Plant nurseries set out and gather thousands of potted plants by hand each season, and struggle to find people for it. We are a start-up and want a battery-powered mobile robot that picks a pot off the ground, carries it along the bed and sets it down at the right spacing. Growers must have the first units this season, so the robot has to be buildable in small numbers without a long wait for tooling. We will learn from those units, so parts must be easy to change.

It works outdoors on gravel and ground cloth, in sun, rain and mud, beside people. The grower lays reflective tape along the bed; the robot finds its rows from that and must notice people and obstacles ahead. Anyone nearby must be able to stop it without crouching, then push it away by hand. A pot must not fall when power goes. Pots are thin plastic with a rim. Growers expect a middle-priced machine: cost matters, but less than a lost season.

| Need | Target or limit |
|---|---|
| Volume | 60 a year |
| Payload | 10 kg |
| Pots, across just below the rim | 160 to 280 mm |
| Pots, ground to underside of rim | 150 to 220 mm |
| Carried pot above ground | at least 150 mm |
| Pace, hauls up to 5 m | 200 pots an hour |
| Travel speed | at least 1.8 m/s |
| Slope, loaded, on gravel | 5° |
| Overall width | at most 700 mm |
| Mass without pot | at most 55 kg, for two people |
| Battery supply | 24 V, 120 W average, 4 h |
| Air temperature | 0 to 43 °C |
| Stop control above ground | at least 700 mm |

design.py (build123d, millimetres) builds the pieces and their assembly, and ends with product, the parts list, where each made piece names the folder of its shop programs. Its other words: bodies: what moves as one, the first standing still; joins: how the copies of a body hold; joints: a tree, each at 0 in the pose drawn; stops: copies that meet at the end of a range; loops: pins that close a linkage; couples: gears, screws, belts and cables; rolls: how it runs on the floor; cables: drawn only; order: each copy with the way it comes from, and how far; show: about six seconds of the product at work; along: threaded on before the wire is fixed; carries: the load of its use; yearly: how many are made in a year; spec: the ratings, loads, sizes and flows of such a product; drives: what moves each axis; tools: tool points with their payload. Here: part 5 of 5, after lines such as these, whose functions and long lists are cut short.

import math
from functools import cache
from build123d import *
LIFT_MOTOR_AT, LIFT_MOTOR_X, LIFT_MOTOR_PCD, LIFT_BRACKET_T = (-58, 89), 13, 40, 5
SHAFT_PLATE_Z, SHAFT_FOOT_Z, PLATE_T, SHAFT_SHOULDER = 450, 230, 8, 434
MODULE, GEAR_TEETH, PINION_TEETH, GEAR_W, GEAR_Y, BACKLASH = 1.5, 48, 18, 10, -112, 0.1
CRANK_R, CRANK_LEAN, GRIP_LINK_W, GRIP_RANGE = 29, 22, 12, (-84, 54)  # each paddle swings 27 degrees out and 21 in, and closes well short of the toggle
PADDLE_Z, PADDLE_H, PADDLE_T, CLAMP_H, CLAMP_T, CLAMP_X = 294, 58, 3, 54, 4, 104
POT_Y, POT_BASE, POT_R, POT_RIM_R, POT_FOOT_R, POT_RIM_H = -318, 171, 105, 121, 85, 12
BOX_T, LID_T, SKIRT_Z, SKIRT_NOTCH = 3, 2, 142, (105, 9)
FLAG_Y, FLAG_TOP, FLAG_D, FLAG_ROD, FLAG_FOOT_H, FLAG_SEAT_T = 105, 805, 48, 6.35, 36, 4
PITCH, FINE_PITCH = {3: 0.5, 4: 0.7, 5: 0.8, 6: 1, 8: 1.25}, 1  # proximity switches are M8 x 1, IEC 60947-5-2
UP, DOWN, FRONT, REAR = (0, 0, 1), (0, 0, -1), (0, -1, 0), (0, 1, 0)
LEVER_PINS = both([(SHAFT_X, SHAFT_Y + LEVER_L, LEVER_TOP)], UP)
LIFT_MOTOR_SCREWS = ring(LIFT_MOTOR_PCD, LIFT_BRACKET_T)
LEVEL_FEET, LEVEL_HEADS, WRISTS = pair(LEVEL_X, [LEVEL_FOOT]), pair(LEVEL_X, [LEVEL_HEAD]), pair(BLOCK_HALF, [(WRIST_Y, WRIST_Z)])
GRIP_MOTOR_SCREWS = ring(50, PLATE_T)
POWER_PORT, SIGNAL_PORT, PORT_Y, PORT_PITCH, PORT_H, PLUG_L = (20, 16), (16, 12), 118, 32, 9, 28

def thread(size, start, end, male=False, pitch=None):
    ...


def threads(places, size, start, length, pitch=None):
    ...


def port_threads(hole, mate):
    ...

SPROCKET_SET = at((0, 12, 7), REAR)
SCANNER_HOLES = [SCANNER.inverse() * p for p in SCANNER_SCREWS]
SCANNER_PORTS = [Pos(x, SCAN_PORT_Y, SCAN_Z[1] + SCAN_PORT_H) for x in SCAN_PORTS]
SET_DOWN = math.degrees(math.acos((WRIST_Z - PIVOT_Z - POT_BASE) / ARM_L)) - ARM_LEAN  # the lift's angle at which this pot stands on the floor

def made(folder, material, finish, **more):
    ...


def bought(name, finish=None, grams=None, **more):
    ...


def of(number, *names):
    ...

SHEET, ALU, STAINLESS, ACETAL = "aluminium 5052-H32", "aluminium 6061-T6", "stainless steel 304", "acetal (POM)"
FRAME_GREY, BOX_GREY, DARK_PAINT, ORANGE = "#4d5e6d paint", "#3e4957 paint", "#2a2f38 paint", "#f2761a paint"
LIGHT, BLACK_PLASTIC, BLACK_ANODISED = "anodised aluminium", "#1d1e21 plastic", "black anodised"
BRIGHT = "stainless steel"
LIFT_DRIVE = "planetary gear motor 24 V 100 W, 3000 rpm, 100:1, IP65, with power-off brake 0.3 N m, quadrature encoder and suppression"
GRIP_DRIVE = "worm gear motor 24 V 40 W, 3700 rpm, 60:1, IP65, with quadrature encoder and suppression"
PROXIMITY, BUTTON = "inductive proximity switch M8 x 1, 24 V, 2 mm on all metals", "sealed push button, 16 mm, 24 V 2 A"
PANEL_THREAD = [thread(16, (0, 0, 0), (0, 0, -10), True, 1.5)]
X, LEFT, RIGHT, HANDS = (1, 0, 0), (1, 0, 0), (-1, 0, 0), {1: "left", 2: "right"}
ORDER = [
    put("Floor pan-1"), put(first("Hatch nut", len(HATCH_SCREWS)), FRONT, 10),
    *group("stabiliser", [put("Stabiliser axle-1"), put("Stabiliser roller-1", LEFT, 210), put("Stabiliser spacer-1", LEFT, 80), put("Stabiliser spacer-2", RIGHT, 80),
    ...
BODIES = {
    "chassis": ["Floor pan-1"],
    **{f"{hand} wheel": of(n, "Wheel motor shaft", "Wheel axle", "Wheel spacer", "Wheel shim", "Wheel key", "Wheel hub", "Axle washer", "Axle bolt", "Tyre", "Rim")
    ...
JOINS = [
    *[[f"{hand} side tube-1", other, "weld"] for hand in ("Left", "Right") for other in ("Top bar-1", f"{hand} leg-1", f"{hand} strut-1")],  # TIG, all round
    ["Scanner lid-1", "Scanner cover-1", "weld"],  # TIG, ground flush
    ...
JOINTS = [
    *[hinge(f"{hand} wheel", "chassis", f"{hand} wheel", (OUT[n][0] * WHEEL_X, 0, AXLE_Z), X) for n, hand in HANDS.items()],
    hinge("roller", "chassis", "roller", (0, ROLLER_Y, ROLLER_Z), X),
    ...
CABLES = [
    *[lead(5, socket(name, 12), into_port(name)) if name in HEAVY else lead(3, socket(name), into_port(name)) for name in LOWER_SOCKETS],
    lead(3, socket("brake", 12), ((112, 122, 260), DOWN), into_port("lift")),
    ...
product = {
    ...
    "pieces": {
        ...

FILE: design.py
        "Lug screw": bought("ISO4762 M6x20", BRIGHT),
        "Bearing carrier": made("bearing_carrier", ALU, LIGHT),
        "Outboard bearing inner ring": bought("BEARING 6001"),  # sealed on both sides, 2RS
        "Outboard bearing outer ring": bought("BEARING 6001"),  # sealed on both sides, 2RS
        "Carrier set screw": bought("ISO4026 M5x5", BRIGHT),
        "Lift motor": bought(LIFT_DRIVE, "black paint", 1550, threads=threads(LIFT_MOTOR_SCREWS, 5, LIFT_BRACKET_T, 11)),
        "Lift motor shaft": bought(LIFT_DRIVE, "steel", 48),
        "Lift motor screw": bought("ISO10642 M5x12", BRIGHT),
        "Small sprocket": bought("sprocket 06B-1, 12 teeth, bore 12 with keyway", "blackened steel", 50, threads=threads([SPROCKET_SET], 4, 0, 6)),
        "Sprocket set screw": bought("ISO4026 M4x6", BRIGHT),
        "Large sprocket": bought("plate sprocket 06B-1, 36 teeth, bore 48", "blackened steel", 280),
        "Sprocket screw": bought("ISO7380 M5x12", BRIGHT),
        "Chain": bought("roller chain ISO 606 06B-1, 46 links", "blackened steel", 180),
        "Chain case": made("chain_case", "PA12", BLACK_PLASTIC),
        "Case screw": bought("TAPPING 2.9x16"),
        "Lift cheek": made("lift_cheek", ALU, LIGHT),
        "Arm": made("arm", SHEET, LIGHT),
        "Arm hub": made("arm_hub", ALU, LIGHT),
        "Arm screw": bought("ISO7380 M5x12", BRIGHT),
        "Arm bearing inner ring": bought("BEARING 6902"),  # sealed on both sides, 2RS
        "Arm bearing outer ring": bought("BEARING 6902"),  # sealed on both sides, 2RS
        "Arm axle": made("arm_axle", "stainless steel 303", "stainless steel"),
        "Hub spacer": made("hub_spacer", ALU, LIGHT),
        "Arm spacer": made("arm_spacer", ALU, LIGHT),
        "Pivot washer": bought("thick washer M6, 6.4 x 22 x 3", "stainless steel", 8),
        "Pivot screw": bought("ISO7380 M6x16", BRIGHT),
        "Stop rod": made("stop_rod", ALU, LIGHT),
        "Stop screw": bought("ISO10642 M5x16", BRIGHT),
        "Stop buffer": bought("rubber sleeve 12 x 20 x 66", "black rubber", 16, material="rubber EPDM"),
        "Home switch": bought(PROXIMITY, "nickel", 15, threads=[thread(8, (0, 0, 0), (0, 0, 28), True, FINE_PITCH)]),
        "Arm pad": bought("self-adhesive rubber pad 42 x 50 x 4", "#8a7868 rubber", 10, material="rubber EPDM"),
        "Grommet": bought("slit push-in grommet bush for a hole of 14", "black rubber", 1, material="rubber EPDM"),
        "Wide grommet": bought("slit push-in grommet bush for a hole of 22", "black rubber", 2, material="rubber EPDM"),
        "Level link": made("level_link", ALU, LIGHT),
        "Level rod": made("level_rod", ALU, LIGHT),
        "Rod set screw": bought("ISO4026 M6x6", BRIGHT),
        "Pivot bush": bought("dry flanged plain bush 10 x 12 x 5", "#d8d2b0 plastic", 1, material="acetal (POM)"),
        "Pivot pin": bought("low-head shoulder screw 10 x 5.5, M8, thread lock", "stainless steel", 11, threads=[thread(8, (0, 0, 0), (0, 0, -8), True)]),
        "Head block": made("head_block", ALU, LIGHT),
        "Yoke": made("yoke", SHEET, LIGHT),
        "Yoke dowel": bought("ISO2338 5x12"),
        "Yoke fixing screw": bought("ISO10642 M5x16", BRIGHT),
        "Head cover": made("head_cover", SHEET, LIGHT),
        "Clamp plate": made("clamp_plate", SHEET, LIGHT),
        "Head screw": bought("ISO4762 M5x16", BRIGHT),
        "Cover screw": bought("ISO4762 M5x8", BRIGHT),
        "Gear deck": made("gear_deck", ALU, LIGHT),
        "Gear deck screw": bought("ISO10642 M4x16", BRIGHT),
        "Grip motor": bought(GRIP_DRIVE, "black paint", 620, threads=threads(GRIP_MOTOR_SCREWS, 4, PLATE_T, 10)),
        "Grip motor shaft": bought(GRIP_DRIVE, "steel", 22),
        "Grip pinion": made("grip_pinion", "steel C45", "zinc steel"),
        "Pinion set screw": bought("ISO4026 M4x5", BRIGHT),
        "Crank gear": made("crank_gear", "steel C45", "zinc steel"),
        "Gear bearing inner ring": bought("BEARING 6900"),  # sealed on both sides, 2RS
        "Gear bearing outer ring": bought("BEARING 6900"),  # sealed on both sides, 2RS
        "Gear shim": bought("shim ring DIN 988 8 x 14 x 0.5", "steel", 0.4),
        "Bearing shim": bought("shim ring 10 x 14 x 1", "steel", 0.6),
        "Gear pin": bought("ultra-low-head shoulder screw 10 x 12, M8, thread lock", "stainless steel", 13, threads=[thread(8, (0, 0, 1.5), (0, 0, 0.5 - PLATE_T), True)]),
        "Gear shield": made("gear_shield", "PA12", BLACK_PLASTIC),
        "Shield screw": bought("ISO7380 M3x25", BRIGHT),
        "Shut switch": bought(PROXIMITY, "nickel", 15, threads=[thread(8, (0, 0, 0), (0, 0, 28), True, FINE_PITCH)]),
        "Switch nut": bought("thin lock nut M8 x 1", "nickel", 3, threads=[thread(8, (0, 0, 0), (0, 0, 4), pitch=FINE_PITCH)]),
        "Grip link": made("grip_link", ALU, LIGHT),
        "Link bush": bought("dry flanged plain bush 6 x 8 x 5", "#d8d2b0 plastic", 1, material="acetal (POM)"),
        "Link pin": bought("low-head shoulder screw 6 x 5.5, M5, thread lock", "stainless steel", 5, threads=[thread(5, (0, 0, 0), (0, 0, -8), True)]),
        "Shaft plate": made("shaft_plate", ALU, LIGHT),
        "Shaft foot": made("shaft_foot", ALU, LIGHT),
        "Yoke screw": bought("ISO4762 M5x16", BRIGHT),
        "Upper bearing inner ring": bought("BEARING 6902"),  # sealed on both sides, 2RS
        "Upper bearing outer ring": bought("BEARING 6902"),  # sealed on both sides, 2RS
        "Lower bearing inner ring": bought("BEARING 6800"),  # sealed on both sides, 2RS
        "Lower bearing outer ring": bought("BEARING 6800"),  # sealed on both sides, 2RS
        "Paddle shaft": made("paddle_shaft", "steel C45", "black zinc"),
        "Shaft collar": made("shaft_collar", ALU, BLACK_ANODISED),
        "Lever shim": bought("shim ring 15 x 19 x 1", "steel", 1),
        "Lever key": bought("parallel key DIN 6885 A 5 x 5 x 16", "steel", 3),
        "Lever hub": made("lever_hub", ALU, BLACK_ANODISED),
        "Shaft cap": made("shaft_cap", ALU, BLACK_ANODISED),
        "Cap screw": bought("ISO4762 M6x25", BRIGHT),
        "Paddle": made("paddle", STAINLESS, "stainless steel"),
        "Paddle clamp": made("paddle_clamp", SHEET, LIGHT),
        "Paddle stud": bought("STUD M4x12"),
        "Paddle nut": bought("ISO10511 M4"),
        "Clamp block": made("clamp_block", ALU, BLACK_ANODISED),
        "Height knob": bought("knob screw M8 with nylon patch and 6 mm locating pin", BLACK_PLASTIC, 18, threads=[thread(8, (0, 0, 0), (0, 0, -12), True)]),
        "Slide bush": made("slide_bush", ALU, LIGHT),
        "Bush set screw": bought("ISO4026 M4x5", BRIGHT),
        "Pusher carrier": made("pusher_carrier", SHEET, LIGHT),
        "Carrier screw": bought("ISO7380 M4x8", BRIGHT),
        "Pusher bar": made("pusher_bar", STAINLESS, "stainless steel"),
        "Pusher knob": bought("knurled thumb screw M5 x 8 with nylon patch", BLACK_PLASTIC, 6, threads=[thread(5, (0, 0, 0), (0, 0, -8), True)]),
        "Carrier nut": bought("CLINCH M5"),
        "Left side tube": made("left_side_tube", "mild steel S235", FRAME_GREY),
        "Right side tube": made("right_side_tube", "mild steel S235", FRAME_GREY),
        "Top bar": made("top_bar", "mild steel S235", FRAME_GREY),
        "Left leg": made("left_leg", "mild steel S235", FRAME_GREY),
        "Right leg": made("right_leg", "mild steel S235", FRAME_GREY),
        "Left strut": made("left_strut", "mild steel S235", FRAME_GREY),
        "Right strut": made("right_strut", "mild steel S235", FRAME_GREY),
        "Tube plug": made("tube_plug", "mild steel S235", FRAME_GREY),
        "Frame screw": bought("ISO4026 M6x6", BRIGHT),
        "Reflective sleeve": bought("self-adhesive reflective film, wrapped", "#d6d8dc plastic", 6, material="PVC", flexible=True),
        "Sensor body": made("sensor_body", "PA12", FRAME_GREY),
        "Neck screw": bought("TAPPING 4.2x9.5"),
        "Neck seal": bought("closed-cell EPDM foam ring 26 x 32 x 3", "black rubber", 0.2, material="foam"),
        "Sensor board": made("sensor_board", "FR4", "green"),
        "Sensor baffle": made("sensor_baffle", "PA12", "#1d1e21 paint"),
        "Sensor board screw": bought("TAPPING 2.9x16"),
        "Sensor window": made("sensor_window", "acrylic", "#1c1a1c plastic"),
        "Sensor hood": made("sensor_hood", "PA12", ORANGE),
        "Bayonet ring": made("bayonet_ring", "PA12", ORANGE),
        "Hood screw": bought("TAPPING 2.9x13"),
        "Scanner plate": made("scanner_plate", ALU, DARK_PAINT),
        "Leg socket": made("leg_socket", ALU, FRAME_GREY),
        "Socket screw": bought("ISO10642 M5x16", BRIGHT),
        "Scanner guard": made("scanner_guard", ALU, DARK_PAINT),
        "Guard screw": bought("ISO4762 M5x25", BRIGHT),
        "Scanner cradle": made("scanner_cradle", SHEET, LIGHT),
        "Cradle screw": bought("ISO7380 M5x10", BRIGHT),
        "Laser scanner": bought("2D laser scanner, LMS111 type, 270 degrees in 0.5 degree steps, 24 V 10 W, IP67", BLACK_PLASTIC, 1100,
                                threads=threads(SCANNER_HOLES, 5, 3, 8) + threads(SCANNER_PORTS[2:], SIGNAL_PORT[1], 0, 8, FINE_PITCH)),
        "Scanner cover": made("scanner_cover", "steel DC01", FRAME_GREY),
        "Scanner lid": made("scanner_lid", "steel DC01", FRAME_GREY),
        "Scanner cover screw": bought("ISO7380 M4x8", BRIGHT),
        "Box base": made("box_base", SHEET, BOX_GREY),
        "Box screw": bought("ISO4762 M5x12", BRIGHT),
        "Box cover": made("box_cover", SHEET, BOX_GREY),
        "Box cover screw": bought("ISO7380 M4x10", BRIGHT),
        "Box nut": bought("CLINCH M4"),
        "Top seal": bought("self-adhesive EPDM foam strip 3 x 3", "black rubber", 0.5, material="foam"),
        "Side seal": bought("self-adhesive EPDM foam strip 20 x 3", "black rubber", 2, material="foam"),
        "Foot seal": bought("self-adhesive EPDM foam strip 10 x 5.5", "black rubber", 3.5, material="foam"),
        "Rating plate": bought("self-adhesive aluminium rating plate 96 x 32", "aluminium", 4),
        "Power socket": bought("keyed panel socket M16, 2 x 25 A and 6 signal contacts, IP67, rear-mounted in a hole of 20, with pigtail", "nickel", 24, threads=port_threads(*POWER_PORT)),
        "Signal socket": bought("keyed panel socket M12, IEC 61076-2-101, IP67, rear-mounted in a hole of 16, with pigtail", "nickel", 14, threads=port_threads(*SIGNAL_PORT)),
        "Power plug": bought("keyed cable plug M16, 2 x 25 A and 6 signal contacts, IP67", BLACK_PLASTIC, 22, threads=[thread(POWER_PORT[1], (0, 0, 0), (0, 0, -7), True, FINE_PITCH)]),
        "Signal plug": bought("keyed cable plug M12, IEC 61076-2-101, IP67", BLACK_PLASTIC, 12, threads=[thread(SIGNAL_PORT[1], (0, 0, 0), (0, 0, -7), True, FINE_PITCH)]),
        "Socket nut": bought("lock nut M20 x 1.5", "nickel", 6, threads=[thread(20, (0, 0, 0), (0, 0, 4), pitch=1.5)]),
        "Lock nut": bought("lock nut M16 x 1.5", "nickel", 4, threads=[thread(16, (0, 0, 0), (0, 0, 4), pitch=1.5)]),
        "Standoff": bought("STANDOFF M3x8"),
        "Board screw": bought("ISO7380 M3x6", BRIGHT),
        "Thermal pad": bought("thermal pad, gap filler 20 x 20 x 6, 3 W/mK", "#7c8fb0 rubber", 6, material="silicone"),
        "Drive board": made("drive_board", "FR4", "green"),
        "Computer": bought("single-board computer with gyro, Wi-Fi and Ethernet, 5 V 6 W", "green", 110),
        "Screen": bought("graphic LCD module 128 x 64, sealed front, 5 V", "#7f88b8 plastic", 60),
        "Screen stud": bought("STUD M3x8"),
        "Screen nut": bought("ISO4032 M3"),
        "Selector knob": bought("sealed rotary selector with knob, 16 mm, 5 V", BLACK_PLASTIC, 30, threads=PANEL_THREAD),
        "Power switch": bought("sealed latching push switch, 16 mm, 24 V 3 A", BLACK_PLASTIC, 14, threads=PANEL_THREAD),
        "Start button": bought(BUTTON, BLACK_PLASTIC, 16, threads=PANEL_THREAD),
        "Home button": bought(BUTTON, BLACK_PLASTIC, 16, threads=PANEL_THREAD),
        "Lamp": bought("green dome lamp for a hole of 16, 24 V 0.5 W", "#bfe3c4 plastic", 15, threads=PANEL_THREAD),
        "Antenna": bought("outside Wi-Fi antenna, low dome on a 16 mm bulkhead connector", BLACK_PLASTIC, 20, threads=PANEL_THREAD),
        "Beeper": bought("sealed panel beeper, 16 mm, 24 V 0.3 W", BLACK_PLASTIC, 10, threads=PANEL_THREAD),
        "Flag seat": made("flag_seat", "stainless steel 430", "stainless steel", threads=[thread(12, (0, 0, 0), (0, 0, FLAG_SEAT_T), pitch=1)]),
        "Flag switch": bought("Hall switch M12 x 1, emergency stop of the flag, 24 V", "nickel", 25, threads=[thread(12, (0, 0, -LID_T), (0, 0, FLAG_SEAT_T - 0.2), True, 1)]),
        "Flag foot": made("flag_foot", "PA12", ORANGE),
        "Flag magnet": bought("MAGNET 20x5"),
        "Flag rod": bought("glass-fibre rod 6.35", "white plastic", 18),
        "Flag top": made("flag_top", "PA12", ORANGE),
        "Pot": bought("nursery pot of 242", "#e58fb4 plastic", 280, material="PP", prop=True),
        "Soil": bought("potting soil", "#2f2622 paint", 2000, prop=True),
    },
    "bodies": BODIES,
    "joins": JOINS,
    "joints": JOINTS,
    "stops": [{"joint": "door", "at": 50, "between": ["Door leaf-1", "Hinge leaf-1"]},
              *[{"joint": f"{hand} latch", "at": angle, "between": of(n, "Latch lever", "Latch base")} for n, hand in HANDS.items() for angle in (0, 35)]],
    "loops": [*[{"between": [f"{hand} level link", "head"], "at": list(LEVEL_HEADS[n - 1].position), "axis": X} for n, hand in HANDS.items()],
              *[{"between": [f"{hand} grip link", f"{hand} paddle"], "at": list(LEVER_PINS[n - 1].position), "axis": UP} for n, hand in HANDS.items()]],
    "couples": [
        {"follows": "lift shaft", "drive": "lift", "between": ["Small sprocket-1", "Large sprocket-1"], "belt": "Chain-1"},
        {"follows": "right gear", "drive": "grip", "ratio": -1, "between": ["Crank gear-2", "Crank gear-1"]},
        {"follows": "grip shaft", "drive": "grip", "ratio": -GEAR_TEETH / PINION_TEETH, "between": ["Grip pinion-1", "Crank gear-1"]},
    ],
    # The stabiliser runs 15 over the floor and meets it only when the robot rocks back.
    "rolls": {"along": [0, -1, 0], "wheels": [["left wheel", "Tyre-1"], ["right wheel", "Tyre-2"], ["roller", "Roller drum-1"], ["left cone", "Roller cone-1"], ["right cone", "Roller cone-2"]]},
    "drives": [
        *[{"joint": f"{hand} wheel", "by": of(n, "Wheel motor", "Wheel motor shaft"), "rated": 11, "peak": 25, "speed": 895} for n, hand in HANDS.items()],
        {"joint": "lift", "by": of(1, "Lift motor", "Lift motor shaft"), "rated": 50, "peak": 75, "speed": 60, "brake": True},
        {"joint": "grip", "by": of(1, "Grip motor", "Grip motor shaft"), "rated": 8, "peak": 13, "speed": 139},
    ],
    "tools": [{"on": "Pusher bar-1", "at": [0, POT_Y, PADDLE_Z], "payload_kg": 10}],
    "carries": [{"on": ["Paddle-1", "Paddle-2"], "newtons": 100}],
    # Rails, all on the drive board
    #   PACK   24 V (21 to 29.4), 42 A for seconds: both packs in parallel by their 2 x 2.5 mm2 leads, each through a 20 A fuse for 58 V
    #   MOTOR  24 V, 27 A rated and held to 40 A by the controller: PACK through the stop relay, which start pulls in once 330 ohm have charged the rail
    #   LOGIC  24 V, 1.5 A: PACK through a 3 A fuse and the power switch; scanner, proximity switches, Hall switch, lamp, beeper
    #   5 V    2 A: step-down converter on LOGIC; controller, computer, screen, selector, encoders, boundary sensors
    # Stop: the flag's Hall switch blocks all bridges and lets the lift brake close, through gates; it also drops the relay, which then opens without load
    # Loads and inputs
    #   wheel motors, 10 A rated and 24 A peak: two half bridges each; 2 x 1.5 mm2 and the encoder's four cores in one cable; no brake, so the robot can be pushed
    #   lift motor, 5 A rated and 8 A peak, and grip motor, 2 A rated and 4 A peak: likewise
    #   lift brake, 0.25 A, 90 N m at the arm: on MOTOR, by a low-side switch that is on only while the lift's bridges are; two more cores in the lift's cable
    #   home switch, shut switch, start and home buttons, flag switch: inputs of the controller, one cable each
    #   boundary sensors: one bus a side, through strut and side tube to the rear sensor and on to the front one
    #   scanner: one lead for power, and one for Ethernet to the computer; screen, selector and antenna plug into the computer
    "cables": CABLES,
    "order": ORDER,
    "show": [
        {"move": {"roll": 400}, "seconds": 1}, {"move": {"lift": SET_DOWN}, "seconds": 1.2}, {"move": {"grip": GRIP_RANGE[0]}, "seconds": 0.8},
        {"move": {"roll": 160, "pot": 240}, "seconds": 0.8}, {"move": {"roll": 400, "pot": 0}, "seconds": 0.8},
        {"move": {"grip": 0}, "seconds": 0.8}, {"move": {"lift": 0}, "seconds": 1.2}, {"move": {"roll": 0}, "seconds": 1},
    ],
    "spec": {"grams": 45000, "size": [610, None, None], "volts": 24, "watts": 120, "run_hours": 4, "use": "outdoor", "celsius": [0, 43]},
}
